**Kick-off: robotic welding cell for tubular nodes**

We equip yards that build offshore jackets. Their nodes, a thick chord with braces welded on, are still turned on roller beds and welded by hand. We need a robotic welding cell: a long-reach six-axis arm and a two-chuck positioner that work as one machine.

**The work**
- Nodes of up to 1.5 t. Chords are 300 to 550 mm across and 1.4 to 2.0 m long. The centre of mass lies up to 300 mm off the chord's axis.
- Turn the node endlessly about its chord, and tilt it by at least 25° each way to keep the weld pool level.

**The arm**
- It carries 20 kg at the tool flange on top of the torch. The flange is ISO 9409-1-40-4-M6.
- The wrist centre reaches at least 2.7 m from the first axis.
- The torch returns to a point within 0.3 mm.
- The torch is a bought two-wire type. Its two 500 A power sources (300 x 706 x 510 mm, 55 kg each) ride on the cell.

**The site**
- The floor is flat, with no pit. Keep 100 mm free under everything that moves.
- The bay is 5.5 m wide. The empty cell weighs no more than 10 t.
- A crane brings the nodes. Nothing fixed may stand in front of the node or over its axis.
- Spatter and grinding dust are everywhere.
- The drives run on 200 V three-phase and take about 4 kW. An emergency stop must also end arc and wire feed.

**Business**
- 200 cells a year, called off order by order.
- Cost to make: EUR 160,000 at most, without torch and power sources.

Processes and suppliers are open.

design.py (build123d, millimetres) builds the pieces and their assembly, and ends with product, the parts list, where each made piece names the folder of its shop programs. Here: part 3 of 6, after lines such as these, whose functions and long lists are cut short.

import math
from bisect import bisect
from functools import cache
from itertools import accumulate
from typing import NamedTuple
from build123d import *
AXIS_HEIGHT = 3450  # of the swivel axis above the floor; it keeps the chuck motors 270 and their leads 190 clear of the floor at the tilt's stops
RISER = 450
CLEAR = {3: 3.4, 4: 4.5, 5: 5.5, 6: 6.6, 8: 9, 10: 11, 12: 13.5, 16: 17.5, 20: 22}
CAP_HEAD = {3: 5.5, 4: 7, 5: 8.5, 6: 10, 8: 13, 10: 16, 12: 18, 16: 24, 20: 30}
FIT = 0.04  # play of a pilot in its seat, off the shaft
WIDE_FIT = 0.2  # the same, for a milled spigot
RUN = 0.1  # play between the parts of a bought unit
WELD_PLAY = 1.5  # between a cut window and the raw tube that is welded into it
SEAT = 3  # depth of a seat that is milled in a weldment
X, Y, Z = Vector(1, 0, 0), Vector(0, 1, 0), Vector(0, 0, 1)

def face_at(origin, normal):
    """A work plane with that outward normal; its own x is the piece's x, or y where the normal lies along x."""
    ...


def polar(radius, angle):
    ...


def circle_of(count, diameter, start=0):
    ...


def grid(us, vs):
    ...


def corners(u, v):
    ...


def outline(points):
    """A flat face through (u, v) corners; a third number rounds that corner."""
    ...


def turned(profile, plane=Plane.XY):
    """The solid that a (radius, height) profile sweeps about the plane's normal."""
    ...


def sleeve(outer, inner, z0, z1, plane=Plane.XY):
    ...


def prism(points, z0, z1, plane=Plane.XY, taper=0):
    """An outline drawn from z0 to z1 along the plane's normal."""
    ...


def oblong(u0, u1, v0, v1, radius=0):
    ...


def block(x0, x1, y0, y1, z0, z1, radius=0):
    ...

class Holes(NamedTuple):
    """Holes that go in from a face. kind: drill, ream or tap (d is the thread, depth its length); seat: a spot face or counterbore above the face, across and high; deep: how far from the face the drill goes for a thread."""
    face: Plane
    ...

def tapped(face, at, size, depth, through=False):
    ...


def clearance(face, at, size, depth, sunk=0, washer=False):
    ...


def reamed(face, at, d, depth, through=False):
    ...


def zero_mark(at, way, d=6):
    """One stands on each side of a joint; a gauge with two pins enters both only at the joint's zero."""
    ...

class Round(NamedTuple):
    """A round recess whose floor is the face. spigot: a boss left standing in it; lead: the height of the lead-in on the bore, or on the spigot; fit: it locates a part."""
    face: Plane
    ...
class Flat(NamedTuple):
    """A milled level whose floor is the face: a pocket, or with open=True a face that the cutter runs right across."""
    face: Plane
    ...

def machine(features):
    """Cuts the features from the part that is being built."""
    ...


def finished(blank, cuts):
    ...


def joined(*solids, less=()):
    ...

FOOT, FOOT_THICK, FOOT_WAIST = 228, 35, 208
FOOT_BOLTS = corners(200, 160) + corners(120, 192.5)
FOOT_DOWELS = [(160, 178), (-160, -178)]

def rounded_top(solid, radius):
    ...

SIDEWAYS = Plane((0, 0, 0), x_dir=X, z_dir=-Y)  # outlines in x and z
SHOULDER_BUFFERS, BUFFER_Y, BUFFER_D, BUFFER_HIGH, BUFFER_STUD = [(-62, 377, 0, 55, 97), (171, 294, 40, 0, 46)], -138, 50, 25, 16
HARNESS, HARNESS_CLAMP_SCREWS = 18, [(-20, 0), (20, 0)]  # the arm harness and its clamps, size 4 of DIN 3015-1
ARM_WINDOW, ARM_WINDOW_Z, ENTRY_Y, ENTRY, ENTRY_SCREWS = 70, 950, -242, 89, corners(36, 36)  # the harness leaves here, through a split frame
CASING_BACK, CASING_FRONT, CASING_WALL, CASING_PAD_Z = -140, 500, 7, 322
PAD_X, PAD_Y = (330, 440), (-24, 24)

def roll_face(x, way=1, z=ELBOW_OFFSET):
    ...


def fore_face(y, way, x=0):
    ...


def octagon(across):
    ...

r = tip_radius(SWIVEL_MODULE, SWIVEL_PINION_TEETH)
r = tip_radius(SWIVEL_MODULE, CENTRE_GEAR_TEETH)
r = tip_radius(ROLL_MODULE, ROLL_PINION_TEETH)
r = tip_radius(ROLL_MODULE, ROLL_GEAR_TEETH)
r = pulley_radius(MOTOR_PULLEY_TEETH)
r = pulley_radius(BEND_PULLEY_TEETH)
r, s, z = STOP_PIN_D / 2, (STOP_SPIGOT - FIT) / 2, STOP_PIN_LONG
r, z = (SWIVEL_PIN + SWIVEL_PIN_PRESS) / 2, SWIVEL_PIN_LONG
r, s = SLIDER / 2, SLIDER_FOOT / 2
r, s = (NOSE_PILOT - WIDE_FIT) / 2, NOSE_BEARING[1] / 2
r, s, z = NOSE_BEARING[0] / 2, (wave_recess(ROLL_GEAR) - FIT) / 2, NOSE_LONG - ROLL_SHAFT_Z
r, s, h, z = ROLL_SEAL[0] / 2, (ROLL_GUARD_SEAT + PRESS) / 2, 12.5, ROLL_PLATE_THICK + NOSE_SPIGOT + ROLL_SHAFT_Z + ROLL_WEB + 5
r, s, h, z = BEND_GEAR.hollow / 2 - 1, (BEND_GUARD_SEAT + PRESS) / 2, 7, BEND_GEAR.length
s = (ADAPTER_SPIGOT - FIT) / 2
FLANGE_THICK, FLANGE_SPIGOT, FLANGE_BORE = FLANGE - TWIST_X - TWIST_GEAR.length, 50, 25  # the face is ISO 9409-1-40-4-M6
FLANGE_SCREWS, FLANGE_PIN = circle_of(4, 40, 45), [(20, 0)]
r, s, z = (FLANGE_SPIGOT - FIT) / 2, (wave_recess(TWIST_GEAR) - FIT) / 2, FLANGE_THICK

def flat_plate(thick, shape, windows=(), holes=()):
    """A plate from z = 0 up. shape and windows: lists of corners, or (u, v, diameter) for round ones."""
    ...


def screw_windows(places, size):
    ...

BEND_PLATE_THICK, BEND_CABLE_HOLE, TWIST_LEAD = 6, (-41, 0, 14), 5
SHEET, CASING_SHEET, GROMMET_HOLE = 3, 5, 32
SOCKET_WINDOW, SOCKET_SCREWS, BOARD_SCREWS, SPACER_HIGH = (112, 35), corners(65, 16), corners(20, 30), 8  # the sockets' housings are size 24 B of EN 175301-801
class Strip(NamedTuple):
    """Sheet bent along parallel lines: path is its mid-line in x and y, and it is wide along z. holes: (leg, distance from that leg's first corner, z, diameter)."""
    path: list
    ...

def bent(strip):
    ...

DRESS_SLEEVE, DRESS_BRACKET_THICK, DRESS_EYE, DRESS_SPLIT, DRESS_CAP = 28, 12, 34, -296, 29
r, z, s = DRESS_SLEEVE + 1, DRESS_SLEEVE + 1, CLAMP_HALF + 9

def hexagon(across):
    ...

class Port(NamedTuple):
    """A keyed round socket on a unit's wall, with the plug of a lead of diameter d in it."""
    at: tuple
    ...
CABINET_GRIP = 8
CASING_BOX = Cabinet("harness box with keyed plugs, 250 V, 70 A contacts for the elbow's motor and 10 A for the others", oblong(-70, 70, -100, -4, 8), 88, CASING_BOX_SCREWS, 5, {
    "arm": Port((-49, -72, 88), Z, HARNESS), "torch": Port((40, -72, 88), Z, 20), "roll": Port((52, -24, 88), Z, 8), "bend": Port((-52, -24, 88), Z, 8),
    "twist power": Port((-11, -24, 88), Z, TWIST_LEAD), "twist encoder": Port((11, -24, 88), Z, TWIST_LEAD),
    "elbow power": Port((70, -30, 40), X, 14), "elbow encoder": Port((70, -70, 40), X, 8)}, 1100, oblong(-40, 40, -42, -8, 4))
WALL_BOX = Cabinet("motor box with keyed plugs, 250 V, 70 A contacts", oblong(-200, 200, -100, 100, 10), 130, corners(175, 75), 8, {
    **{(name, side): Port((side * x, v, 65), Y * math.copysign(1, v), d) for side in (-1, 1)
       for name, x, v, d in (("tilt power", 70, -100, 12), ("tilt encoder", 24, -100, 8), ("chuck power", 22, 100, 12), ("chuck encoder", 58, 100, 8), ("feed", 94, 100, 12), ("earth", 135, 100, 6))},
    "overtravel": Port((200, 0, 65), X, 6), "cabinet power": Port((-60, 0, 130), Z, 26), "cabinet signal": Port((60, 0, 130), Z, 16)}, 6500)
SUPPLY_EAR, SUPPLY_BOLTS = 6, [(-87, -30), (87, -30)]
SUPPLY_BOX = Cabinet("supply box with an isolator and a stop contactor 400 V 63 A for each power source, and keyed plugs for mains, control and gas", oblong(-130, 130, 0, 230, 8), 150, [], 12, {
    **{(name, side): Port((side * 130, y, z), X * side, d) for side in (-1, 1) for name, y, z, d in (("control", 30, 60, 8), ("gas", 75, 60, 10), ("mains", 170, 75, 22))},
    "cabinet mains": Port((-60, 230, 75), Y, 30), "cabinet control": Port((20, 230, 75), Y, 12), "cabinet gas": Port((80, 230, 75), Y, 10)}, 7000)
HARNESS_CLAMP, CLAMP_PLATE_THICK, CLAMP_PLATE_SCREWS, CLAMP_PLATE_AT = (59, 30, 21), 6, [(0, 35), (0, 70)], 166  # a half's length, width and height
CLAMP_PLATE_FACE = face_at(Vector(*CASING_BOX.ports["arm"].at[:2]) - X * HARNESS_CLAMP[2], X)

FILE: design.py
CASING_BOX_HOLES = tapped(face_at(CLAMP_PLATE_FACE.origin, -X), [(u, -v) for u, v in CLAMP_PLATE_SCREWS], 5, 12)
CLAMP_PLATE_HOLES = {"clamp screws": tapped(Plane((0, CLAMP_PLATE_AT, CLAMP_PLATE_THICK)), HARNESS_CLAMP_SCREWS, 6, CLAMP_PLATE_THICK, True)}


@cache
def make_casing_box():
    return finished(cabinet(CASING_BOX), {"plate screws": CASING_BOX_HOLES})


def make_clamp_plate():
    return flat_plate(CLAMP_PLATE_THICK, oblong(-30, 30, 20, CLAMP_PLATE_AT + 18, 5), screw_windows(CLAMP_PLATE_SCREWS, 5), CLAMP_PLATE_HOLES.values())


@cache
def make_harness_clamp():
    """One half, with its rubber lining drawn free, 0.25 into the sheath."""
    long, wide, high = HARNESS_CLAMP
    with BuildPart() as part:
        add(block(-long / 2, long / 2, -wide / 2, wide / 2, 0, high, 8))
        add(sleeve(HARNESS - 0.5, 0, -wide, wide, face_at((0, 0, high), Y)), mode=Mode.SUBTRACT)
        machine([clearance(Plane.XY.offset(high), HARNESS_CLAMP_SCREWS, 6, high)])
    return part.part


ENTRY_THICK, ENTRY_INSERT, SLIT = 17, 40, 0.4


def entry_insert(bore):
    r, lip = ENTRY_INSERT / 2, 1.5 * (bore > 0)
    return turned(list(dict.fromkeys([(bore / 2, lip), (bore / 2 + lip, 0), (r, 0), (r, 5), (r + 3, 5), (r + 3, ENTRY_THICK - 5), (r, ENTRY_THICK - 5), (r, ENTRY_THICK),
                                      (bore / 2 + lip, ENTRY_THICK), (bore / 2, ENTRY_THICK - lip)])))


@cache
def make_entry_frame():
    """One half; the two are laid round the insert once the plug has passed the window."""
    half = ENTRY / 2
    with BuildPart() as part:
        add(prism([(-half, 0), (half, 0), (half, half, 6), (-half, half, 6)], 0, ENTRY_THICK))
        add(entry_insert(0), mode=Mode.SUBTRACT)
        machine([clearance(Plane.XY.offset(ENTRY_THICK), [(u, v) for u, v in ENTRY_SCREWS if v > 0], 4, ENTRY_THICK)])
    return part.part


@cache
def make_entry_insert():
    """It is slit, and drawn free, 0.25 into the sheath that it grips."""
    return joined(entry_insert(HARNESS - 0.5), less=[block(-SLIT / 2, SLIT / 2, 0, ENTRY, 0, ENTRY_THICK)])


@cache
def make_wall_box():
    return cabinet(WALL_BOX)


@cache
def make_supply_box():
    ears = flat_plate(SUPPLY_EAR, oblong(-115, 115, -52, 10, 8), screw_windows(SUPPLY_BOLTS, SUPPLY_BOX.screw))
    return joined(cabinet(SUPPLY_BOX), ears)


def cabinet(box):
    with BuildPart() as part:
        add(rounded_top(prism(box.outline, CABINET_GRIP if box.foot else 0, box.high), 3))
        add([port.solid() for port in box.ports.values()] + ([prism(box.foot, 0, CABINET_GRIP)] if box.foot else []))
        if box.screws:
            machine([clearance(Plane.XY.offset(CABINET_GRIP), box.screws, box.screw, CABINET_GRIP, box.high - CABINET_GRIP)])
    return part.part


def grommet(hole, bore, wall, slit=True):
    """A slit one goes round its lead once the plug has passed the hole."""
    r = hole / 2
    ring = turned([(bore / 2, -3), (r - 1, -3), (r + 1.2, 0), (r, 0), (r, wall), (r + 3, wall), (r + 3, wall + 2, 1), (bore / 2, wall + 2)])
    return joined(ring, less=[block(-SLIT / 2, SLIT / 2, 0, hole, -3, wall + 2)] * slit)


@cache
def make_casing_grommet():
    return grommet(GROMMET_HOLE, 24, CASING_SHEET, False)


@cache
def make_sleeve_grommet():
    """Drawn free; the cap squeezes it by 0.5 onto the hose pack."""
    return grommet(DRESS_EYE + 0.5, DRESS_SLEEVE, DRESS_BRACKET_THICK)


def make_small_grommet():
    return grommet(BEND_CABLE_HOLE[2], 2 * TWIST_LEAD + 0.5, BEND_PLATE_THICK)


def make_wall_grommet():
    return grommet(WALL_HOLES["lead hole"].d, WALL_BOX.ports["overtravel"].d, WALL_THICK)


LUG_THICK, LUG_BARREL = 1.5, (0, 10, 20)  # the barrel's mouth


@cache
def make_earth_lug():
    u, v, high = LUG_BARREL
    with BuildPart() as part:
        add([block(-6, 6, -6, v + 3, 0, LUG_THICK, 3), sleeve(7, 0, 0, high, Plane((u, v, 0)))])
        machine([clearance(Plane.XY.offset(LUG_THICK), [(0, 0)], 6, LUG_THICK)])
    return part.part


SOCKET_FLANGE, SOCKET_LONG = 5, 24


@cache
def make_socket():
    """A flanged housing with six contact modules, keyed by a pin in one corner."""
    long, wide = (size / 2 - 0.5 for size in SOCKET_WINDOW)
    with BuildPart() as part:
        add([block(-70, 70, -21.5, 21.5, 0, SOCKET_FLANGE, 4), block(-60, 60, -21.5, 21.5, 0, 28, 5), block(-long, long, -wide, wide, -SOCKET_LONG, 0, 2)])
        add(block(-long, long, -wide, wide, 10, 28, 2), mode=Mode.SUBTRACT)
        add([block(u - 7, u + 7, -15, 15, 10, 22, 1) for u in range(-40, 41, 16)] + [sleeve(4, 0, 10, 27, Plane((51, 11, 0)))])
        machine([clearance(Plane.XY.offset(SOCKET_FLANGE), SOCKET_SCREWS, 4, SOCKET_FLANGE)])
    return part.part


BATTERY_HOLES = tapped(face_at((0, 0, 0), -Z), [(-24, 0), (24, 0)], 3, 6, True)


def make_battery():
    with BuildPart() as part:
        add(rounded_top(block(-19, 19, -14, 14, 0, 52, 7), 2))
        add(block(-29, 29, -5, 5, 0, 6, 3))
        machine([BATTERY_HOLES])
    return part.part


SPACER_HOLE = tapped(Plane.XY.offset(SPACER_HIGH), [(0, 0)], 3, SPACER_HIGH, True)


@cache
def make_spacer():
    return finished(prism(hexagon(5.5), 0, SPACER_HIGH), {"thread": SPACER_HOLE})


@cache
def make_buffer(d=BUFFER_D, high=BUFFER_HIGH, size=10, stud=BUFFER_STUD):
    return turned([(0, -stud), (size / 2, -stud), (size / 2, 0), (d / 2, 0), (d / 2 - 2, high, 5), (0, high)])

# ---------------------------------------------------------------- wire buffers on the elbow
BRACKET_Y, BRACKET_WIDE, BRACKET_THICK, BRACKET_TOE, BRACKET_KNEE, DECK_LONG, DECK_SLOPE = 30, 140, 8, 505, (285, 380), 330, 10
BAR, BAR_LONG, BAR_AT, BAR_SCREWS = 20, 150, (35, 310), (-45, 45)
z = CASING_PAD_Z + BRACKET_THICK / 2
BUFFER_BRACKET = Strip([(BRACKET_TOE, z), (BRACKET_KNEE[0], z), BRACKET_KNEE, tuple(Vector(*BRACKET_KNEE) + Vector(*polar(DECK_LONG, 180 - DECK_SLOPE)))[:2]], BRACKET_THICK, 14, BRACKET_WIDE,
                       [*((0, BRACKET_TOE - x, BRACKET_Y - y, CLEAR[8]) for x, y in grid(PAD_X, PAD_Y)), *((2, at, 0, 70) for at in (90, 172, 254)),
                        *((2, at, side, CLEAR[6]) for at, side in grid(BAR_AT, BAR_SCREWS))])
BAR_TOP_HOLES = tapped(Plane.XY.offset(BAR / 2), [(0, y) for y in BAR_SCREWS], 6, BAR, True)
BAR_END_HOLES = [tapped(fore_face(way * BAR_LONG / 2, way), [(0, 0)], 6, 16) for way in (-1, 1)]
WIRE_BUFFER_THICK, HOSE_Z, HOSE_D, DRIVE_LEAD, TIE_D = 36, 46, 14, 6, 2.5
WIRE_BUFFER_LID = [(-55, -36, 10), (-55, 8, 10), (-190, 22, 60), (-290, 22, 10), (-290, -42, 10)]


def make_buffer_bracket():
    return bent(BUFFER_BRACKET)


@cache
def make_buffer_bar():
    with BuildPart() as part:
        Box(BAR, BAR_LONG, BAR)
        machine([BAR_TOP_HOLES, *BAR_END_HOLES])
    return part.part


@cache
def make_wire_buffer():
    """It evens out the wire between feeder and torch drive. Its x runs along the bracket's deck towards the knee, its y up from the bars."""
    half = WIRE_BUFFER_THICK / 2
    with BuildPart() as part:
        extrude(outline([(10, -45, 20), (10, 12, 20), (-190, HOSE_Z - 12, 120), (-345, HOSE_Z - 12, 15), (-345, -55, 30)]), half, both=True)
        chamfer(part.edges().group_by(Axis.Z)[0] + part.edges().group_by(Axis.Z)[-1], 4)
        add(block(-300, -220, HOSE_Z - 20, HOSE_Z + 12, -half, half, 5))
        for z0, z1 in ((-half, 1.5 - half), (half - 1.5, half)):  # the seam of the lid on each side
            add(prism(WIRE_BUFFER_LID, z0, z1) - Solid.extrude(Pos(0, 0, z0) * Face(outline(WIRE_BUFFER_LID).outer_wire().offset_2d(-2)), Z * (z1 - z0)), mode=Mode.SUBTRACT)
        machine([clearance(Plane.XY.offset(half), [(-at, 0) for at in BAR_AT], 6, WIRE_BUFFER_THICK)])
    return part.part


# ---------------------------------------------------------------- torch and holder; outlines lie in the flange's frame, x along its axis
MOUNT_R, MOUNT_THICK, MOUNT_SEAT, MOUNT_SCREWS = 44, 15, 56, circle_of(4, 76, 45)
# Dowels fix every joint from the flange to the torch and the seam sensor, so that the tool point outlasts a knock or a change
DOWEL, DOWEL_LONG, MOUNT_DOWEL, SENSOR_DOWELS = 5, 16, [(38, 0)], [(-21, 0), (21, 0)]
BLOCK_DOWELS, TORCH_DOWELS, CAMERA_DOWELS = [(105, -55), (136, -23)], [(32, -118), (99, -118)], [(275, -93), (273, -64)]


def dowel_holes(face, at):
    return reamed(face, at, DOWEL, DOWEL_LONG / 2 + 0.5)


r, s = (FLANGE_BORE - FIT) / 2, MOUNT_SEAT / 2
SENSOR_MOUNT = [(0, -5), (r - 0.5, -5), (r, -4.5), (r, 0), (MOUNT_R - 1, 0), (MOUNT_R, 1), (MOUNT_R, MOUNT_THICK - 1), (MOUNT_R - 1, MOUNT_THICK), (s + 0.5, MOUNT_THICK), (s, MOUNT_THICK - 0.5),
                (s, MOUNT_THICK - 2.5), (0, MOUNT_THICK - 2.5)]
SENSOR_MOUNT_HOLES = {"flange screws": clearance(Plane.XY.offset(6), FLANGE_SCREWS, 6, 6, 6.5), "sensor screws": tapped(Plane.XY.offset(MOUNT_THICK), MOUNT_SCREWS, 5, MOUNT_THICK, True),
                      "sensor dowel": dowel_holes(Plane.XY.offset(MOUNT_THICK), MOUNT_DOWEL), "pin hole": Holes(face_at((0, 0, 0), -Z), FLANGE_PIN, 6, 7, "ream", False)}


def make_sensor_mount():
    return finished(turned(SENSOR_MOUNT), SENSOR_MOUNT_HOLES)


HOLDER_X, SENSOR_FLANGE, HOLDER_Z, HOLDER_PLATE_THICK, HOLDER_GRIP = 66, 8, (-15, 25), 15, 15
HOLDER_SCREWS, BLOCK_SCREWS, TORCH_SCREWS, CAMERA_SCREWS = [(-9, 0), (9, 0)], [(114, -49), (130, -32)], [(42, -114), (88, -116)], [(279, -73), (287, -89)]
COLLISION_HOLES = tapped(Plane.XY.offset(HOLDER_X - MOUNT_THICK), HOLDER_SCREWS, 6, 12)


def make_collision_sensor():
    r, top = (MOUNT_SEAT - FIT) / 2, HOLDER_X - MOUNT_THICK
    with BuildPart() as part:
        add(turned([(0, -2), (r, -2), (r, 0), (MOUNT_R, 0), (MOUNT_R, SENSOR_FLANGE, 1), (32, SENSOR_FLANGE), (32, top - 14), (27, top - 10), (27, top), (0, top)]))
        machine([clearance(Plane.XY.offset(SENSOR_FLANGE), MOUNT_SCREWS, 5, SENSOR_FLANGE), COLLISION_HOLES,
                 reamed(Plane.XY.offset(SENSOR_FLANGE), MOUNT_DOWEL, DOWEL, SENSOR_FLANGE, True), dowel_holes(COLLISION_HOLES.face, SENSOR_DOWELS)])
    return part.part


HOLDER_BLOCK = [(HOLDER_X, -26, 2), (98, -26, 8), (98, -62, 6), (142, -62, 6), (142, -16, 6), (116, -16, 8), (116, 26, 6), (HOLDER_X, 26, 2)]
HOLDER_BLOCK_HOLES = {"plate screws": tapped(Plane.XY.offset(HOLDER_Z[1]), BLOCK_SCREWS, 6, 18), "plate dowels": dowel_holes(Plane.XY.offset(HOLDER_Z[1]), BLOCK_DOWELS),
                      "sensor dowels": dowel_holes(roll_face(HOLDER_X, -1, 0), SENSOR_DOWELS),
                      "sensor screws": clearance(roll_face(HOLDER_X + HOLDER_GRIP, 1, 0), HOLDER_SCREWS, 6, HOLDER_GRIP, 124 - HOLDER_X - HOLDER_GRIP)}


def make_holder_block():
    return finished(prism(HOLDER_BLOCK, *HOLDER_Z), HOLDER_BLOCK_HOLES)


HOLDER_PLATE = [(18, -128, 8), (34, -66, 45), (102, -42, 10), (132, -6, 8), (178, -17, 8), (286, -61, 8), (302, -100, 8), (146, -100, 20), (104, -128, 15)]
EDGE_FROM, EDGE_TO = (Vector(u, v, HOLDER_PLATE_THICK / 2) for u, v, _ in HOLDER_PLATE[4:6])
EDGE_WAY = (EDGE_TO - EDGE_FROM).normalized()
HOLDER_WINDOWS = [(86, -80, 34), (130, -76, 22), (164, -72, 14), (194, -64, 30), (232, -70, 30), (263, -82, 14)]
HOLDER_PLATE_HOLES = {"torch and block screws": clearance(Plane.XY.offset(HOLDER_PLATE_THICK), BLOCK_SCREWS + TORCH_SCREWS, 6, HOLDER_PLATE_THICK),
                      "seam sensor screws": clearance(Plane.XY.offset(HOLDER_PLATE_THICK), CAMERA_SCREWS, 5, HOLDER_PLATE_THICK),
                      "spare holes": tapped(Plane(EDGE_FROM, x_dir=EDGE_WAY, z_dir=Z.cross(EDGE_WAY)), [(u, 0) for u in (18, 48, 90)], 5, 8),
                      "dowel holes": reamed(Plane.XY.offset(HOLDER_PLATE_THICK), BLOCK_DOWELS + TORCH_DOWELS + CAMERA_DOWELS, DOWEL, HOLDER_PLATE_THICK, True)}
TORCH_DISC, TORCH_DISC_THICK = (70, -90, 94), 5


def make_holder_plate():
    return flat_plate(HOLDER_PLATE_THICK, HOLDER_PLATE, HOLDER_WINDOWS, HOLDER_PLATE_HOLES.values())


def make_torch_disc():
    """The round clamping plate under the torch's screws."""
    return flat_plate(TORCH_DISC_THICK, TORCH_DISC, [HOLDER_WINDOWS[0], *screw_windows(TORCH_SCREWS, 6)])


TORCH_AXIS = Pos(4, -150) * Rot(0, 0, 4.5)
NUT_X, NECK_X, NECK_KNEE, NECK_ANGLE, NECK_RADIUS, NECK, NOZZLE_AT, NOZZLE_LONG = 132, 186, 256, 26, 80, 28, 64, 54
NECK_END = Pos(NECK_KNEE, -NECK_RADIUS) * Rot(0, 0, -NECK_ANGLE) * Pos(NOZZLE_AT, NECK_RADIUS)
TORCH_HOLES = tapped(Plane.XY.offset(HOLDER_Z[1]), TORCH_SCREWS, 6, 12)
CAMERA_HOLES = tapped(Plane.XY.offset(HOLDER_Z[1]), CAMERA_SCREWS, 5, 12)


def make_torch_drive():
    """The drives of both wires, with their ribbed motors below them."""
    with BuildPart() as part:
        extrude(TORCH_AXIS * outline([(0, -26, 6), (36, -26), (36, -76, 8), (108, -76, 8), (108, -30), (NUT_X, -24), (NUT_X, 24), (104, 46, 10), (24, 46, 10), (0, 26, 6)]), HOLDER_Z[1], both=True)
        chamfer(part.edges().group_by(Axis.Z)[0] + part.edges().group_by(Axis.Z)[-1], 2)
        add([TORCH_AXIS * block(44, 100, y, y + 3, HOLDER_Z[1] - 1.5, HOLDER_Z[1]) for y in range(-70, -33, 6)], mode=Mode.SUBTRACT)
        machine([TORCH_HOLES, dowel_holes(TORCH_HOLES.face, TORCH_DOWELS)])
    return part.part


def make_torch_nut():
    return turned([(0, NUT_X), (21, NUT_X), (21, NECK_X - 16), (17, NECK_X), (0, NECK_X)], Plane.YZ)


def make_torch_neck():
    with BuildPart() as part:
        with BuildLine() as line:
            Line((NECK_X, 0), (NECK_KNEE, 0))
            knee = JernArc((NECK_KNEE, 0), (1, 0), NECK_RADIUS, -NECK_ANGLE)
            Line(knee @ 1, NECK_END.position)
        with BuildSketch(Plane.YZ.offset(NECK_X)):
            Circle(NECK / 2)
        sweep(path=line.wire())
    return part.part


def make_gas_nozzle():
    """Two contact tips stand in it, one for each power source and insulated from each other."""
    tips = [turned([(0, 20), (3, 20), (2.5, NOZZLE_LONG - 2), (0, NOZZLE_LONG - 2)], Plane((0, 0, z), z_dir=X)) for z in (-4, 4)]
    return joined(turned([(0, 0), (13.5, 0), (13.5, 30), (10.5, NOZZLE_LONG), (8.5, NOZZLE_LONG), (10, 20), (0, 20)], Plane.YZ), *tips)


def make_seam_sensor():
    """A laser profiler, with its spatter shield."""
    with BuildPart() as part:
        add(prism([(268, -98, 3), (318, -98, 3), (338, -76, 3), (288, -44, 3), (268, -62, 3)], 0, HOLDER_Z[1]))
        add(prism([(324, -82), (360, -58, 4), (347, -39, 4), (310, -64)], 6, 10))
        machine([CAMERA_HOLES, dowel_holes(CAMERA_HOLES.face, CAMERA_DOWELS)])
    return part.part


# ---------------------------------------------------------------- riser
RISER_FLANGE, PLATE, THICK, HEAVY = 35, 12, 20, 30
RISER_SHELL = Strip([(0, 172), (68, 172), (199, 111), (199, -111), (68, -172), (0, -172)], PLATE, 20, RISER - 2 * RISER_FLANGE)
RISER_WINDOW, FIXTURE_HOLES = (0, 0, 260), [(u, v, 9) for u, v in corners(140, 60)]
RISER_HEAD_HOLES = {"foot bolts": tapped(Plane.XY.offset(RISER_FLANGE), FOOT_BOLTS, 20, RISER_FLANGE, True), "dowel holes": Holes(Plane.XY.offset(RISER_FLANGE), FOOT_DOWELS, 10, 20, "ream", False)}
RISER_FOOT_HOLES = {"bolt holes": clearance(Plane.XY.offset(RISER_FLANGE), FOOT_BOLTS, 20, RISER_FLANGE), "dowel holes": reamed(Plane.XY.offset(RISER_FLANGE), FOOT_DOWELS, 10, RISER_FLANGE, True)}


def make_riser_foot():
    return flat_plate(RISER_FLANGE, oblong(-FOOT, FOOT, -FOOT, FOOT, 25), [RISER_WINDOW, *FIXTURE_HOLES], RISER_FOOT_HOLES.values())


def make_riser_head():
    return flat_plate(RISER_FLANGE, oblong(-FOOT, FOOT, -FOOT, FOOT, 25), [RISER_WINDOW, *FIXTURE_HOLES], RISER_HEAD_HOLES.values())


@cache
def make_riser_shell():
    return bent(RISER_SHELL)


# ---------------------------------------------------------------- portal
MOUNT_HALF, MOUNT_HIGH = 305, 255
COLUMN_X, COLUMN_WIDE, COLUMN_FRONT, COLUMN_DEEP = 740, 280, 400, 760
COLUMN_Y, COLUMN_BACK = COLUMN_FRONT + COLUMN_DEEP / 2, COLUMN_FRONT + COLUMN_DEEP
HEAD_FLOOR, HEAD_TOP, HEAD_HALF, CAP_SIDE, CAP_END = AXIS_HEIGHT - MOUNT_HIGH, AXIS_HEIGHT + 100, 745, 155, COLUMN_DEEP / 2 + 60
COLUMN_HIGH, HEAD_Z = HEAD_FLOOR - THICK - HEAVY, HEAD_FLOOR + THICK
HEAD_HIGH = HEAD_TOP - PLATE - HEAD_Z
CAP_BOLTS = corners(120, CAP_END - 26)
MOUNT_HOLES = {"riser bolts": tapped(Plane.XY.offset(HEAVY), FOOT_BOLTS, 20, HEAVY, True), "edge holes": tapped(Plane.XY.offset(HEAVY), grid(range(-200, 201, 100), (-260, 260)), 12, HEAVY, True),
               "earth screw": tapped(Plane.XY.offset(HEAVY), [(-243, 150)], 6, 12), "dowel holes": reamed(Plane.XY.offset(HEAVY), FOOT_DOWELS, 10, 20)}
HEAD_FLOOR_HOLES = {"cap bolts": tapped(face_at((0, 0, 0), -Z), [(x + u, -COLUMN_Y - v) for x in (-COLUMN_X, COLUMN_X) for u, v in CAP_BOLTS], 20, THICK, True)}


def make_mounting_plate():
    return flat_plate(HEAVY, oblong(-MOUNT_HIGH, MOUNT_HIGH, -MOUNT_HALF, MOUNT_HALF), [RISER_WINDOW, *FIXTURE_HOLES], MOUNT_HOLES.values())


@cache
def make_column_foot():
    """With six holes for M36 floor anchors."""
    return flat_plate(HEAVY, oblong(-240, 240, -480, 480, 20), [(0, 0, 120), *((u, v, 39) for u, v in grid((-190, 190), (-430, 0, 430)))])


@cache
def make_column_face():
    return flat_plate(PLATE, oblong(-COLUMN_WIDE / 2, COLUMN_WIDE / 2, 0, COLUMN_HIGH))


@cache
def make_column_side():
    return flat_plate(PLATE, oblong(PLATE - COLUMN_DEEP / 2, COLUMN_DEEP / 2 - PLATE, 0, COLUMN_HIGH))


@cache
def make_column_cap():
    return flat_plate(THICK, oblong(-CAP_SIDE, CAP_SIDE, -CAP_END, CAP_END), [(0, 0, 120), *screw_windows(CAP_BOLTS, 20)])


def gusset(across, high):
    return [(0, 0), (across, 0), (across, math.copysign(12, high)), (math.copysign(12, across), high), (0, high)]


@cache
def make_cap_rib():
    return flat_plate(PLATE, gusset(-55, -200))


def make_head_floor():
    wing, front, back = COLUMN_X + CAP_SIDE, COLUMN_Y - CAP_END, COLUMN_Y + CAP_END
    return flat_plate(THICK, [(-MOUNT_HALF, HEAVY), (MOUNT_HALF, HEAVY), (MOUNT_HALF, front, 10), (wing, front), (wing, back), (-wing, back), (-wing, front), (-MOUNT_HALF, front, 10)],
                      [(0, 203, 140), (0, COLUMN_Y, 140)], HEAD_FLOOR_HOLES.values())


@cache
def make_head_wall():
    return flat_plate(PLATE, oblong(-HEAD_HALF, HEAD_HALF, 0, HEAD_HIGH), [(0, HEAD_HIGH / 2, 200)])


@cache
def make_head_end():
    return flat_plate(PLATE, oblong(PLATE - COLUMN_DEEP / 2, COLUMN_DEEP / 2 - PLATE, 0, HEAD_HIGH))


ROOF_JUNCTION = (-46, 560)  # the lamp's
HEAD_ROOF_HOLES = {"junction screws": tapped(Plane.XY.offset(PLATE), [(ROOF_JUNCTION[0] + u, ROOF_JUNCTION[1] - COLUMN_Y) for u in (-38, 38)], 5, PLATE, True)}


def make_head_roof():
    return flat_plate(PLATE, oblong(-HEAD_HALF, HEAD_HALF, -COLUMN_DEEP / 2 - 10, COLUMN_DEEP / 2 + 10), [], HEAD_ROOF_HOLES.values())


@cache
def make_head_gusset():
    return flat_plate(PLATE, gusset(140, HEAD_HIGH))


@cache
def make_head_cheek():
    top = 2 * MOUNT_HIGH - THICK
    return flat_plate(THICK, [(HEAVY, 0), (COLUMN_FRONT, 0), (COLUMN_FRONT, HEAD_HIGH - 20), (90, top), (HEAVY, top)])


NAME_PLATE, NAME_PLATE_X = (386, 290), 512


@cache
def make_name_plate():
    return flat_plate(2, oblong(-NAME_PLATE[0] / 2, NAME_PLATE[0] / 2, -NAME_PLATE[1] / 2, NAME_PLATE[1] / 2, 3))


SHELF_Z, SHELF_DEEP, SHELF_BRACKET_X, SOURCE_X, SOURCE_Y, SOURCE_SIZE = HEAD_FLOOR - 127, 700, 620, 535, 440, (300, 706, 510)
SOURCE_HOLES = tapped(face_at((0, 0, 0), -Z), corners(115, 220), 10, 16)


SUPPLY_Y = 460  # the supply box's front
SHELF_HOLES = {"supply box bolts": tapped(Plane((0, SUPPLY_Y, PLATE)), SUPPLY_BOLTS, SUPPLY_BOX.screw, PLATE, True)}
wide, deep, high = SOURCE_SIZE
# The torch socket is a source's plus pole, with its wire, gas, water and wire motor's lead; the work socket is its minus pole
SOURCE_PORTS = {"mains": Port((0, deep / 2, 90), Y, 22), "work": Port((0, deep / 2, 220), Y, 20), "torch": Port((0, -40, high), Z, DRESS_SLEEVE),
                **{(name, side): Port((side * wide / 2, y, z), X * side, d) for side in (-1, 1) for name, y, z, d in (("control", -310, 110, 8), ("gas", -260, 90, 10), ("sync", -190, 170, 8))}}


def make_shelf():
    holes = [(x + u, SOURCE_Y + v, PLATE) for x in (-SOURCE_X, SOURCE_X) for u, v in SOURCE_HOLES.at]
    return flat_plate(PLATE, oblong(-720, 720, 0, SHELF_DEEP), holes, SHELF_HOLES.values())


@cache
def make_shelf_bracket():
    return flat_plate(PLATE, gusset(600, -320))


@cache
def make_power_source():
    wide, deep, high = SOURCE_SIZE
    with BuildPart() as part:
        add(prism([(-wide / 2, 0), (wide / 2, 0), (wide / 2, high, 30), (-wide / 2, high, 30)], -deep / 2, deep / 2, SIDEWAYS))
        add([block(-110, 110, -deep / 2, 8 - deep / 2, z, z + 12) for z in range(200, 330, 26)], mode=Mode.SUBTRACT)
        add([port.solid() for port in SOURCE_PORTS.values()])
        machine([SOURCE_HOLES])
    return part.part


MAST, MAST_WALL, MAST_Y, BOOM_Z, BOOM_TIP, BRACE, BRACE_FOOT, BRACE_LEAN = 80, 4, 460, HEAD_TOP + 2300, -1500, 60, 280, 7
LAMP_Y, LAMP_Z, LAMP, LAMP_SCREWS = -900, BOOM_Z - 323, 430, (-7, 7)


def box_tube(size, z0, z1):
    return joined(block(-size / 2, size / 2, -size / 2, size / 2, z0, z1, 2 * MAST_WALL),
                  less=[block(MAST_WALL - size / 2, size / 2 - MAST_WALL, MAST_WALL - size / 2, size / 2 - MAST_WALL, z0, z1, MAST_WALL)])


MAST_VENT = Holes(fore_face(MAST / 2, 1), [(0, -60)], 8, MAST_WALL + 1)
BOOM_LONG = MAST_Y + MAST / 2 + 20 - BOOM_TIP
BOOM_HOLES = {"lamp screws": clearance(fore_face(-MAST / 2, -1), [(u, LAMP_Y - BOOM_TIP) for u in LAMP_SCREWS], 6, MAST_WALL + 1),
              "key hole": Holes(fore_face(MAST / 2, 1), [(0, BOOM_TIP - LAMP_Y)], 26, MAST_WALL + 1)}
BRACE_TOP = HEAD_TOP + 1580
BRACE_LONG = (BRACE_TOP - HEAD_TOP) / math.cos(math.radians(BRACE_LEAN))
BRACE_VENT = Holes(fore_face(BRACE / 2, 1), [(0, -60)], 8, MAST_WALL + 1)


def make_mast():
    return finished(box_tube(MAST, 0, BOOM_Z - HEAD_TOP), {"vent": MAST_VENT})


def make_boom():
    return finished(box_tube(MAST, 0, BOOM_LONG), BOOM_HOLES)


@cache
def make_mast_brace():
    """Both ends are cut level."""
    with BuildPart() as part:
        add(box_tube(BRACE, -BRACE, BRACE_LONG + BRACE))
        lean = Vector(*polar(1, BRACE_LEAN))
        split(bisect_by=Plane((0, 0, 0), z_dir=(lean.Y, 0, lean.X)))
        split(bisect_by=Plane((0, 0, BRACE_LONG), z_dir=(lean.Y, 0, lean.X)), keep=Keep.BOTTOM)
        machine([BRACE_VENT])
    return part.part


def make_mast_collar():
    """The braces meet it from below, beside the mast, and it is tacked against the mast's front."""
    half, front = (MAST + WELD_PLAY) / 2, -(MAST + FIT) / 2
    return flat_plate(PLATE, oblong(-128, 128, -54, 54, 10), [oblong(-half, half, front, front + 2 * half, 2 * MAST_WALL)])


LAMP_HIGH = BOOM_Z - LAMP_Z
LAMP_HOLES = tapped(Plane.XY.offset(LAMP_HIGH), [(u, 0) for u in LAMP_SCREWS], 6, 16)


def make_lamp_housing():
    r = LAMP / 2
    with BuildPart() as part:
        add(turned([(0, -12), (40, -12, 10), (66, 0), (66, 10), (r - 10, 10), (r - 10, 3), (r - 14, 3), (r - 14, 0), (r, 0), (r, 24), (90, 40), (80, 170, 15), (14, 175), (14, LAMP_HIGH), (0, LAMP_HIGH)]))
        add([prism([(82, 30), (r - 4, 22), (r - 12, 60), (82, 100)], -1.5, 1.5, Plane.XZ.rotated((0, 0, 15 * k))) for k in range(24)])
        machine([LAMP_HOLES])
    return part.part


def make_lamp_lens():
    """With its fan of fine ribs."""
    with BuildPart() as part:
        add(sleeve(LAMP - 20, 132, 3, 10))
        add([Rot(0, 0, 6 * k) * block(80, LAMP / 2 - 18, -1, 1, 1.5, 3) for k in range(60)])
    return part.part


# ---------------------------------------------------------------- positioner
class Slew(NamedTuple):
    """A self-locking worm slewing drive. It stands on z = 0, and its worms run along y to their gear motors."""
    name: str
    flange: float
    body: float
    high: float
    ring: float
    screw: int
    foot_screws: tuple
    ring_screws: tuple
    worms: tuple  # their x
    worm_z: float
    worm_half: float
    worm: float
    barrel: float
    gearbox: tuple  # from, to
    motor_long: float
    dowels: tuple = ()


# Cradle, heads and node load the tilt drive's ring with 84 kN m, as an axial 830 kN would
GEAR_MOTOR = "200 V 2 kW servo motor with brake and battery-less multi-turn absolute encoder"
TILT_DRIVE = Slew(f"dual worm slewing drive 21 inch, 3000:1, tilting moment 200 kN m, static axial load 1600 kN, each worm with planetary gearbox and {GEAR_MOTOR}", 720, 610, 245, 510, 20,
                  tuple(polar(332.5, a + b) for a in (90, 270) for b in range(-36, 37, 12)), circle_of(24, 430, 7.5), (-305, 305), 135, 280, 90, 170, (280, 540), 298, circle_of(2, 376))
CHUCK_DRIVE = Slew(f"worm slewing drive 17 inch, 1500:1, with planetary gearbox and {GEAR_MOTOR}", 630, 540, 205, 400, 16,
                   circle_of(16, 590)[2:-1], circle_of(12, 320, 15), (325,), 92, 213, 120, 172, (468, 620), 220)
SLEW_FLANGE, WORM_COLLAR, RING_DOWEL, RING_GRIP = 25, 48, (20, 60), 60


def ring_holes(s):
    """The tilt ring's screws go in from behind, through the wall's window."""
    if s is TILT_DRIVE:
        return clearance(face_at((0, 0, s.high - RING_GRIP), -Z), s.ring_screws, s.screw, RING_GRIP, s.high - RING_GRIP)
    return tapped(Plane.XY.offset(s.high), s.ring_screws, s.screw, 38)


def housing_seat(s, thick):
    """The milled seat under a drive's flange; the boss that it leaves is the pilot."""
    return Round(Plane.XY.offset(thick - SEAT), s.flange + 6, SEAT, s.ring, SEAT, True)


def ring_seat(s):
    """In a plate's underside, for the pilot of a drive's ring."""
    return Round(face_at((0, 0, SEAT), -Z), s.ring, SEAT, lead=SEAT, fit=True)


def worm_axis(s, x):
    return face_at((x, 0, s.worm_z), Y)


def slew_track(s, play):
    r = s.ring / 2 + play
    return [(r, 8), (r, 60), (r + 20, 80), (r, 100)]


@cache
def make_slew_housing(s):
    top, half, bore = s.high - 40, s.worm_half, s.ring / 2 + RUN
    with BuildPart() as part:
        add(turned([(0, 0), (s.flange / 2, 0), (s.flange / 2, SLEW_FLANGE), (s.body / 2, SLEW_FLANGE), (s.body / 2, top, 12), (0, top)]))
        for x in s.worms:
            add(turned([(0, -half), (s.barrel / 2, -half, 14), (s.barrel / 2, half, 6), (0, half)], worm_axis(s, x)))
            add(sleeve(s.worm, 0, -half, half, worm_axis(s, x)), mode=Mode.SUBTRACT)
            machine([Holes(face_at((x + math.copysign(s.barrel / 2, x), 0, s.worm_z), X * math.copysign(1, x)), [(k * 0.85 * half, 0) for k in (-1, 0, 1)], 20, 8, through=False)])
        add(turned([(0, 0), (bore, 0), *slew_track(s, RUN)[1:], (bore, s.high), (0, s.high)]), mode=Mode.SUBTRACT)
        machine([clearance(Plane.XY.offset(SLEW_FLANGE), s.foot_screws, s.screw, SLEW_FLANGE)])
    return part.part


@cache
def make_slew_ring(s):
    r, pilot = s.ring / 2, (s.ring - WIDE_FIT) / 2
    with BuildPart() as part:
        add(turned([(r - 90, 8), *slew_track(s, 0), (r, s.high - 10), (pilot, s.high - 10), (pilot, s.high), (r - 90, s.high)]))
        machine([ring_holes(s)] + [reamed(Plane.XY.offset(s.high), s.dowels, RING_DOWEL[0], RING_DOWEL[1] / 2)] * bool(s.dowels))
    return part.part


@cache
def make_slew_worm(s):
    """The worm in its bearing sleeves; the thread isn't drawn."""
    half = s.worm_half
    collar = [(85, half), (85, half + WORM_COLLAR), (0, half + WORM_COLLAR)] if s is CHUCK_DRIVE else [(0, half)]
    return turned([(0, -half - 25), (70, -half - 25, 5), (70, -half), (s.worm / 2, -half), (s.worm / 2, half), *collar])


@cache
def make_slew_adapter(s):
    """With the heads of the screws in both its flanges."""
    half, start, z = s.barrel / 2, s.gearbox[0], s.worm_half + WORM_COLLAR
    with BuildPart() as part:
        add(turned([(0, z), (80, z), (80, z + 16), (50, z + 16), (52, z + 60), (68, z + 84), (68, start - 44), (0, start - 44)]))
        add(block(-half, half, -half, half, start - 44, start, 12))
        add([prism(hexagon(17), z + 16, z + 26, Plane((u, v, 0))) for u, v in circle_of(6, 134)])
        add([prism(hexagon(17), start - 52, start - 44, Plane((u, v, 0))) for u, v in corners(half - 18, half - 18)])
    return part.part


@cache
def make_slew_gearbox(s):
    """Its corners are fluted for the screws in both its flanges."""
    half, (start, end) = s.barrel / 2, s.gearbox
    with BuildPart() as part:
        add(block(-half, half, -half, half, start, end, 8))
        add([sleeve(44, 0, start + 20, end - 20, Plane((u, v, 0))) for u, v in corners(half - 6, half - 6)], mode=Mode.SUBTRACT)
        add([sleeve(CAP_HEAD[10], 0, z, z + 10, Plane((u, v, 0))) for u, v in corners(half - 13, half - 13) for z in (start + 20, end - 30)])
    return part.part


@cache
def make_slew_motor(s):
    """With the seams of its front shield and its brake, and its flange's screw heads."""
    start = s.gearbox[1]
    end = start + s.motor_long
    with BuildPart() as part:
        add([block(-65, 65, -65, 65, start, start + 14, 10), prism(octagon(128), start, end - 50), turned([(0, end - 50), (54, end - 50), (54, end, 12), (0, end)])])
        add([prism(octagon(132), z, z + 3) - prism(octagon(124), z, z + 3) for z in (start + 40, end - 120)], mode=Mode.SUBTRACT)
        add([sleeve(CAP_HEAD[8], 0, start + 14, start + 22, Plane((u, v, 0))) for u, v in circle_of(4, 145, 45)])
        add([sleeve(32, 0, 0, 95, face_at((0, 0, end - z), X)) for z in (28, 80)])
    return part.part


TILT_Z, WALL_EDGES, CRADLE_DEEP, CRADLE_HALF, CRADLE_HIGH, CRADLE_BOX = AXIS_HEIGHT - 1680, (-820, 760), 170, 2000, 345, 330
WALL_THICK, WALL_HALF, WALL_WINDOW = 35, COLUMN_X - COLUMN_WIDE / 2, 470
WALL_BACK = CRADLE_DEEP + TILT_DRIVE.high + WALL_THICK - SEAT
# Two decks and two ribs behind the wall take the positioner's moment into the columns
DECK_Z, DECK_DEEP, RIB_X, RIB_DEEP, WALL_BOX_Z = 360, 600, 245, 300, TILT_Z + 610
WALL_SEAT = housing_seat(TILT_DRIVE, WALL_THICK)
WALL_FIXTURE = Holes(Plane.XY.offset(WALL_THICK), corners(450, 250), 9, WALL_THICK)
TILT_MARK, TILT_MARK_X = 12, 500  # a setting pin passes the wall and enters the cradle's back only where the cradle is level
WALL_HOLES = {"drive bolts": tapped(WALL_SEAT.face, TILT_DRIVE.foot_screws, 20, WALL_THICK - SEAT, True),
              "zero mark": reamed(WALL_FIXTURE.face, [(-TILT_MARK_X, 0)], TILT_MARK, WALL_THICK, True),
              "lead hole": Holes(WALL_FIXTURE.face, [(520, DECK_Z + 60)], 22, WALL_THICK),
              "box screws": tapped(face_at((0, WALL_BOX_Z - TILT_Z, 0), -Z), WALL_BOX.screws, WALL_BOX.screw, 15),
              "earth screw": tapped(face_at((0, WALL_BOX_Z - TILT_Z, 0), -Z), [(260, 150)], 6, 12)}


def portal_wall_blank():
    return flat_plate(WALL_THICK, oblong(-WALL_HALF, WALL_HALF, *WALL_EDGES), [(0, 0, WALL_WINDOW)])


def make_portal_wall():
    return finished(portal_wall_blank(), {"fixture holes": WALL_FIXTURE, "drive seat": WALL_SEAT, **WALL_HOLES})


@cache
def make_wall_deck():
    return flat_plate(THICK, oblong(-WALL_HALF, WALL_HALF, 0, DECK_DEEP), [oblong(-105, 105, 45, 200, 20)])


@cache
def make_wall_rib():
    return flat_plate(PLATE, oblong(0, RIB_DEEP, -DECK_Z, DECK_Z))


ROUND_COVER, ROUND_COVER_THICK, STOP_X, STOP_Z, STOP_HALF, STOP_THICK, STOP_BOLTS = 440, 5, 369, 210, 74, 125, corners(52, 35)
FEED_AXIS, FEED_BEARING_X, FEED_BEARING_LONG, FEED_EAR = 45, 1895, 90, 25  # the axis stands so far before the cradle
FEED_BEARING_SCREWS = grid((20, 70), (-58, 58))
CRADLE_FRONT_HOLES = {"cover screws": tapped(Plane.XY.offset(THICK), circle_of(12, 400), 10, THICK, True),
                      "stop bolts": tapped(Plane.XY.offset(THICK), [(x + u, STOP_Z + v) for x in (-STOP_X, STOP_X) for u, v in STOP_BOLTS], 20, THICK, True),
                      "feed screws": tapped(Plane.XY.offset(THICK), [(way * (FEED_BEARING_X + u), v) for way in (-1, 1) for u, v in FEED_BEARING_SCREWS], 12, THICK, True)}
HUB_HALF, HUB_THICK = 350, 50
CRADLE_HUB_SEAT = ring_seat(TILT_DRIVE)
CRADLE_HUB_FIXTURE = Holes(Plane.XY.offset(HUB_THICK), corners(290, 250), 9, HUB_THICK)
CRADLE_HUB_HOLES = {"ring screws": tapped(CRADLE_HUB_SEAT.face, TILT_DRIVE.ring_screws, 20, HUB_THICK - SEAT, True),
                    "dowel holes": reamed(Plane.XY.offset(HUB_THICK), TILT_DRIVE.dowels, RING_DOWEL[0], HUB_THICK - SEAT, True),
                    "earth screw": tapped(Plane.XY.offset(HUB_THICK), [(0, -118)], 6, 12)}
CRADLE_BACK_HOLES = {"zero mark": reamed(face_at((0, 0, 0), -Z), [(TILT_MARK_X, 0)], TILT_MARK, THICK, True)}


def make_cradle_front():
    return flat_plate(THICK, oblong(-CRADLE_HALF, CRADLE_HALF, -CRADLE_HIGH, CRADLE_HIGH), [(0, 0, 360)], CRADLE_FRONT_HOLES.values())


@cache
def make_cradle_back():
    return flat_plate(THICK, oblong(HUB_HALF, CRADLE_HALF, -CRADLE_HIGH, CRADLE_HIGH), [], CRADLE_BACK_HOLES.values())


def cradle_hub_blank():
    return flat_plate(HUB_THICK, oblong(-HUB_HALF, HUB_HALF, THICK - CRADLE_BOX, CRADLE_BOX - THICK), [(0, 0, 200)])


def make_cradle_hub():
    """It takes the tilt ring's moment from both webs and both backs."""
    return finished(cradle_hub_blank(), {"fixture holes": CRADLE_HUB_FIXTURE, "ring seat": CRADLE_HUB_SEAT, **CRADLE_HUB_HOLES})


@cache
def make_cradle_web():
    return flat_plate(THICK, oblong(-CRADLE_HALF, CRADLE_HALF, 0, CRADLE_DEEP - 2 * THICK))


# Past either end of the tilt's range the cradle's back first uncovers a safety switch, and then its lower web meets a buffer on a column.
# A buffer gives 25 under the drive's peak torque, which is 1.2 degrees more; its arm slants across the column from side plate to side plate
TILT_RANGE, TILT_SWITCH_ANGLE, TILT_STOP_ANGLE = 30, 30.7, 31.5
TILT_BUFFER, TILT_BUFFER_AT, TILT_PAD, TILT_ARM_ROOT = (100, 50, 16, 18), 1240, 120, 420  # the buffer's diameter, height, thread and stud
TILT_PAD_HOLES = {"buffer stud": tapped(Plane.XY.offset(HEAVY), [(0, 0)], TILT_BUFFER[2], TILT_BUFFER[3] + 2)}
SWITCH, SWITCH_LONG, SWITCH_GAP, SWITCH_SCREWS = 40, 66, 10, [(-10, 46), (10, 46)]  # housing I1C40 of IEC 60947-5-2
SWITCH_X, SWITCH_Y = CRADLE_HIGH / math.sin(math.radians(TILT_SWITCH_ANGLE)), CRADLE_DEEP + SWITCH_GAP
SWITCH_PORT = Port((0, SWITCH_LONG, SWITCH / 2), Y, WALL_BOX.ports["overtravel"].d)
SWITCH_BRACKET_HOLES = {"switch screws": tapped(Plane.XY.offset(PLATE), SWITCH_SCREWS, 5, PLATE, True)}


@cache
def make_tilt_stop_arm():
    tip, root = (CRADLE_DEEP - TILT_PAD) / 2, COLUMN_FRONT
    return flat_plate(THICK, [(tip, 0), (tip, -60, 20), (root - 30, -TILT_ARM_ROOT, 20), (root, -TILT_ARM_ROOT), (root, 0)])


@cache
def make_tilt_stop_pad():
    return flat_plate(HEAVY, oblong(-TILT_PAD / 2, TILT_PAD / 2, -TILT_PAD / 2, TILT_PAD / 2, 10), [], TILT_PAD_HOLES.values())

def make_switch_bracket():
    """It ends short of the switch's sensing head."""
    root = COLUMN_FRONT - SWITCH_Y
    return flat_plate(PLATE, [(-26, 28, 5), (26, 28, 5), (50, root), (-50, root)], [], SWITCH_BRACKET_HOLES.values())


def make_tilt_switch():
    with BuildPart() as part:
        add([rounded_top(block(-SWITCH / 2, SWITCH / 2, 0, SWITCH_LONG, 0, SWITCH, 3), 2), SWITCH_PORT.solid()])
        machine([clearance(Plane.XY.offset(CABINET_GRIP), SWITCH_SCREWS, 5, CABINET_GRIP, SWITCH - CABINET_GRIP)])
    return part.part


# Each head runs on two roller guides of size 45, whose rails lie in grooves that are milled in line after welding.
RAIL_X, RAIL_Z, RAIL_WIDE, RAIL_HIGH, RAIL_GRIP, RAIL_PITCH, RAIL_END = (525, FEED_BEARING_X), 290, 45, 38, 21, 52.5, 33
RAIL_SCREWS = [(RAIL_X[0] + RAIL_END + k * RAIL_PITCH, 0) for k in range(26)]
RAIL_SEAT = oblong(RAIL_X[0] - 28, RAIL_X[1] + 35, -30, 30, 29)
RAIL_FACE = Plane.XY.offset(HEAVY - SEAT)
RAIL_GROOVE = Flat(RAIL_FACE, oblong(RAIL_X[0] - 12, RAIL_X[1] + 12, -(RAIL_WIDE + WIDE_FIT) / 2, (RAIL_WIDE + WIDE_FIT) / 2, 11), SEAT)
RAIL_HOLES = tapped(RAIL_FACE, RAIL_SCREWS, 12, HEAVY - SEAT, True)
# The feed bearing's groove is milled in the same set-up as the rails', so that the screw lies parallel to them
FEED_SEAT, FEED_FACE, FEED_FOOT = oblong(2, FEED_BEARING_LONG - 2, -90, 90, 6), Plane.XY.offset(PLATE - SEAT), 144
FEED_SEAT_CUTS = {"bearing groove": Flat(FEED_FACE, oblong(-12, FEED_BEARING_LONG + 12, -(FEED_FOOT + WIDE_FIT) / 2, (FEED_FOOT + WIDE_FIT) / 2, 11), SEAT),
                  "screw holes": clearance(FEED_FACE, FEED_BEARING_SCREWS, 12, PLATE - SEAT)}
CARRIAGE_HIGH, CARRIAGE_WIDE, CARRIAGE_FLANGE, CARRIAGE_SCREWS = 60, 120, 15, corners(40, 50)


def rail_section(play):
    half, waist = RAIL_WIDE / 2 + play, RAIL_WIDE / 2 - 6 + play
    right = [(half, 0), (half, 12 + play), (waist, 18 + play), (half, 26 - play), (half, RAIL_HIGH - 3), (half - 3, RAIL_HIGH + play)]
    return right + [(-u, v) for u, v in right[::-1]]


@cache
def make_rail_seat():
    return flat_plate(HEAVY, RAIL_SEAT, [], [RAIL_GROOVE, RAIL_HOLES])


@cache
def make_feed_seat():
    return flat_plate(PLATE, FEED_SEAT, [], FEED_SEAT_CUTS.values())


@cache
def make_rail():
    with BuildPart() as part:
        add(prism(rail_section(0), *RAIL_X, Plane.YZ))
        machine([clearance(Plane.XY.offset(RAIL_GRIP), RAIL_SCREWS, 12, RAIL_GRIP, RAIL_HIGH - RAIL_GRIP)])
    return part.part


@cache
def make_carriage():
    """It stands as on its rail; the rollers aren't drawn."""
    with BuildPart() as part:
        add([block(-76.5, 76.5, -41, 41, 9, CARRIAGE_HIGH - 4), block(-53, 53, -CARRIAGE_WIDE / 2, CARRIAGE_WIDE / 2, CARRIAGE_HIGH - CARRIAGE_FLANGE, CARRIAGE_HIGH)])
        add(prism(rail_section(RUN), -80, 80, Plane.YZ), mode=Mode.SUBTRACT)
        machine([clearance(Plane.XY.offset(CARRIAGE_HIGH), CARRIAGE_SCREWS, 10, CARRIAGE_FLANGE)])
    return part.part


CROSS_BAR, CROSS_BAR_WALL, CROSS_BAR_HALF, CROSS_BAR_Y, CROSS_BAR_Z, LUG_X = 88.9, 5, 1012, 85, 480, 982


def make_cross_bar():
    return sleeve(CROSS_BAR, CROSS_BAR - 2 * CROSS_BAR_WALL, -CROSS_BAR_HALF, CROSS_BAR_HALF)


@cache
def make_tube_plug():
    """Its skirt is drawn free, 0.5 into the tube's wall."""
    r, skirt = CROSS_BAR / 2, CROSS_BAR / 2 - CROSS_BAR_WALL + 0.5
    return turned([(0, 5), (r, 5, 3), (r, 0), (skirt, 0), (skirt, -17), (skirt - 1.5, -20), (skirt - 4, -20), (skirt - 4, 1), (0, 1)])


@cache
def make_bar_lug():
    """It stands on the cradle's top web, and the tube lies on the floor of its hole."""
    high = CROSS_BAR_Z - CRADLE_BOX
    return flat_plate(PLATE, [(-45, -high), (45, -high), (62, 62, 55), (-62, 62, 55)], [(0, (WELD_PLAY - FIT) / 2, CROSS_BAR + WELD_PLAY)])


def make_round_cover():
    return flat_plate(ROUND_COVER_THICK, (0, 0, ROUND_COVER), screw_windows(CRADLE_FRONT_HOLES["cover screws"].at, 10))


# A head's u runs outward from its faceplate, and v up from the chuck's axis; but for the saddle its plates serve on both sides.
# The chucks stand level with the tilt axis, and so far out that the torch comes straight down on the work
CHUCK_Y, CHUCK_X, CHUCK_TURN, HEAD_TRAVEL = -1810, (-755, 870), (2, -17), (755, 1255)
FACEPLATE, FACEPLATE_THICK, FACEPLATE_GRIP, FACEPLATE_WINDOW = 1000, 60, 40, (0, 0, 260)
SADDLE_BACK = 2 * SEAT - HEAVY - CARRIAGE_HIGH
SADDLE_Y, SADDLE_U, CARRIAGE_U = SADDLE_BACK - HEAVY, (-215, FEED_BEARING_X - HEAD_TRAVEL[1]), (-105, 520)
SADDLE = [(-198, -410, 20), (SADDLE_U[1], -410, 20), (SADDLE_U[1], 665, 40), (SADDLE_U[0], 665, 40), (SADDLE_U[0], 160), (-198, 135)]
FEED_NUT_LONG, FEED_NUT_WIDE, FEED_NUT_SCREWS = 90, 100, grid((20, 70), (-36, 36))
FEED_NUT_U = SADDLE_U[1] - FEED_NUT_LONG
HOOD, HOOD_CORNER, HOOD_SEAM, HOOD_SHEET, HOOD_OUT, OVERHANG = 380, 240, -160, 10, 520, 8
HOOD_IN = FACEPLATE_THICK + CHUCK_DRIVE.high - 2 * SEAT
HOOD_EDGES, HOOD_MIDDLE = (HOOD_IN - OVERHANG, HOOD_OUT + HOOD_SHEET + OVERHANG), HOOD_IN + HEAVY / 2
ARM_ROOT, ARM_KNEE, ARM_END = -172, -345, -1370
ARM_SLANT = Strip([(ARM_ROOT, SADDLE_Y), (ARM_ROOT, ARM_KNEE), (HOOD_MIDDLE, ARM_END), (HOOD_MIDDLE, CHUCK_Y + HOOD)], HOOD_SHEET, 16, 2 * HOOD)
HOOD_FRONT = [(-HOOD_CORNER, HOOD), (-HOOD, HOOD_CORNER), (-HOOD, -HOOD_CORNER), (-HOOD_CORNER, -HOOD)]
h, c = HOOD + HOOD_SHEET / 2, HOOD_CORNER + HOOD_SHEET / 2 * math.tan(math.pi / 8)
HOOD_NOSE = Strip([(HOOD_SEAM, h), (-c, h), (-h, c), (-h, -c), (-c, -h), (HOOD_SEAM, -h)], HOOD_SHEET, 12, HOOD_EDGES[1] - HOOD_EDGES[0])
BRUSH_R, BRUSH_FOOT, BRUSH_SCREWS, BRUSH_OUT, BRUSH_HIGH = 346, 12, (-44, 44), 15, HOOD_IN - FACEPLATE_THICK
CHUCK_MARK = polar(385, 120)  # in the drive plate and in the faceplate's back; at its zero a chuck's jaws stand level and plumb
DRIVE_PLATE_SEAT = housing_seat(CHUCK_DRIVE, HEAVY)
DRIVE_PLATE_HOLES = {"brush screws": tapped(Plane.XY.offset(HEAVY), grid(BRUSH_SCREWS, (-BRUSH_R, BRUSH_R)), 10, HEAVY, True),
                     "drive bolts": tapped(DRIVE_PLATE_SEAT.face, circle_of(16, 590), 16, HEAVY - SEAT, True), "zero mark": zero_mark((*CHUCK_MARK, HEAVY), Z)}
STOP_HOLES = {"bolt holes": clearance(Plane.XY.offset(STOP_THICK), STOP_BOLTS, 20, STOP_THICK), "stop screw": tapped(roll_face(STOP_HALF, 1, HEAVY / 2 - SADDLE_BACK), [(0, 0)], 16, 40)}


@cache
def make_stop_block():
    return flat_plate(STOP_THICK, oblong(-STOP_HALF, STOP_HALF, -62, 62), [], STOP_HOLES.values())


def saddle_cuts(way=1):
    """The carriages and the feed nut lie in pockets that are milled in one set-up after welding, square to the drive's seat."""
    floor, half, places = face_at((0, 0, SEAT), -Z), (CARRIAGE_WIDE + WIDE_FIT) / 2, grid([way * u for u in CARRIAGE_U], (-RAIL_Z, RAIL_Z))
    nut = (FEED_NUT_WIDE + WIDE_FIT) / 2
    return {"vents": Holes(Plane.XY.offset(HEAVY), grid((way * 40, way * 480), (-150, 150)), 9, HEAVY),
            "nut pocket": Flat(floor, oblong(*sorted((way * (FEED_NUT_U - 12), way * (SADDLE_U[1] + 12))), -nut, nut, 11), SEAT),
            "nut screws": clearance(floor, [(way * (FEED_NUT_U + u), v) for u, v in FEED_NUT_SCREWS], 12, HEAVY - SEAT),
            **{f"carriage pocket {k}": Flat(floor, oblong(u - 65, u + 65, v - half, v + half, 11), SEAT) for k, (u, v) in enumerate(places, 1)},
            "carriage screws": tapped(floor, [(u + du, v + dv) for u, v in places for du, dv in CARRIAGE_SCREWS], 10, 17)}
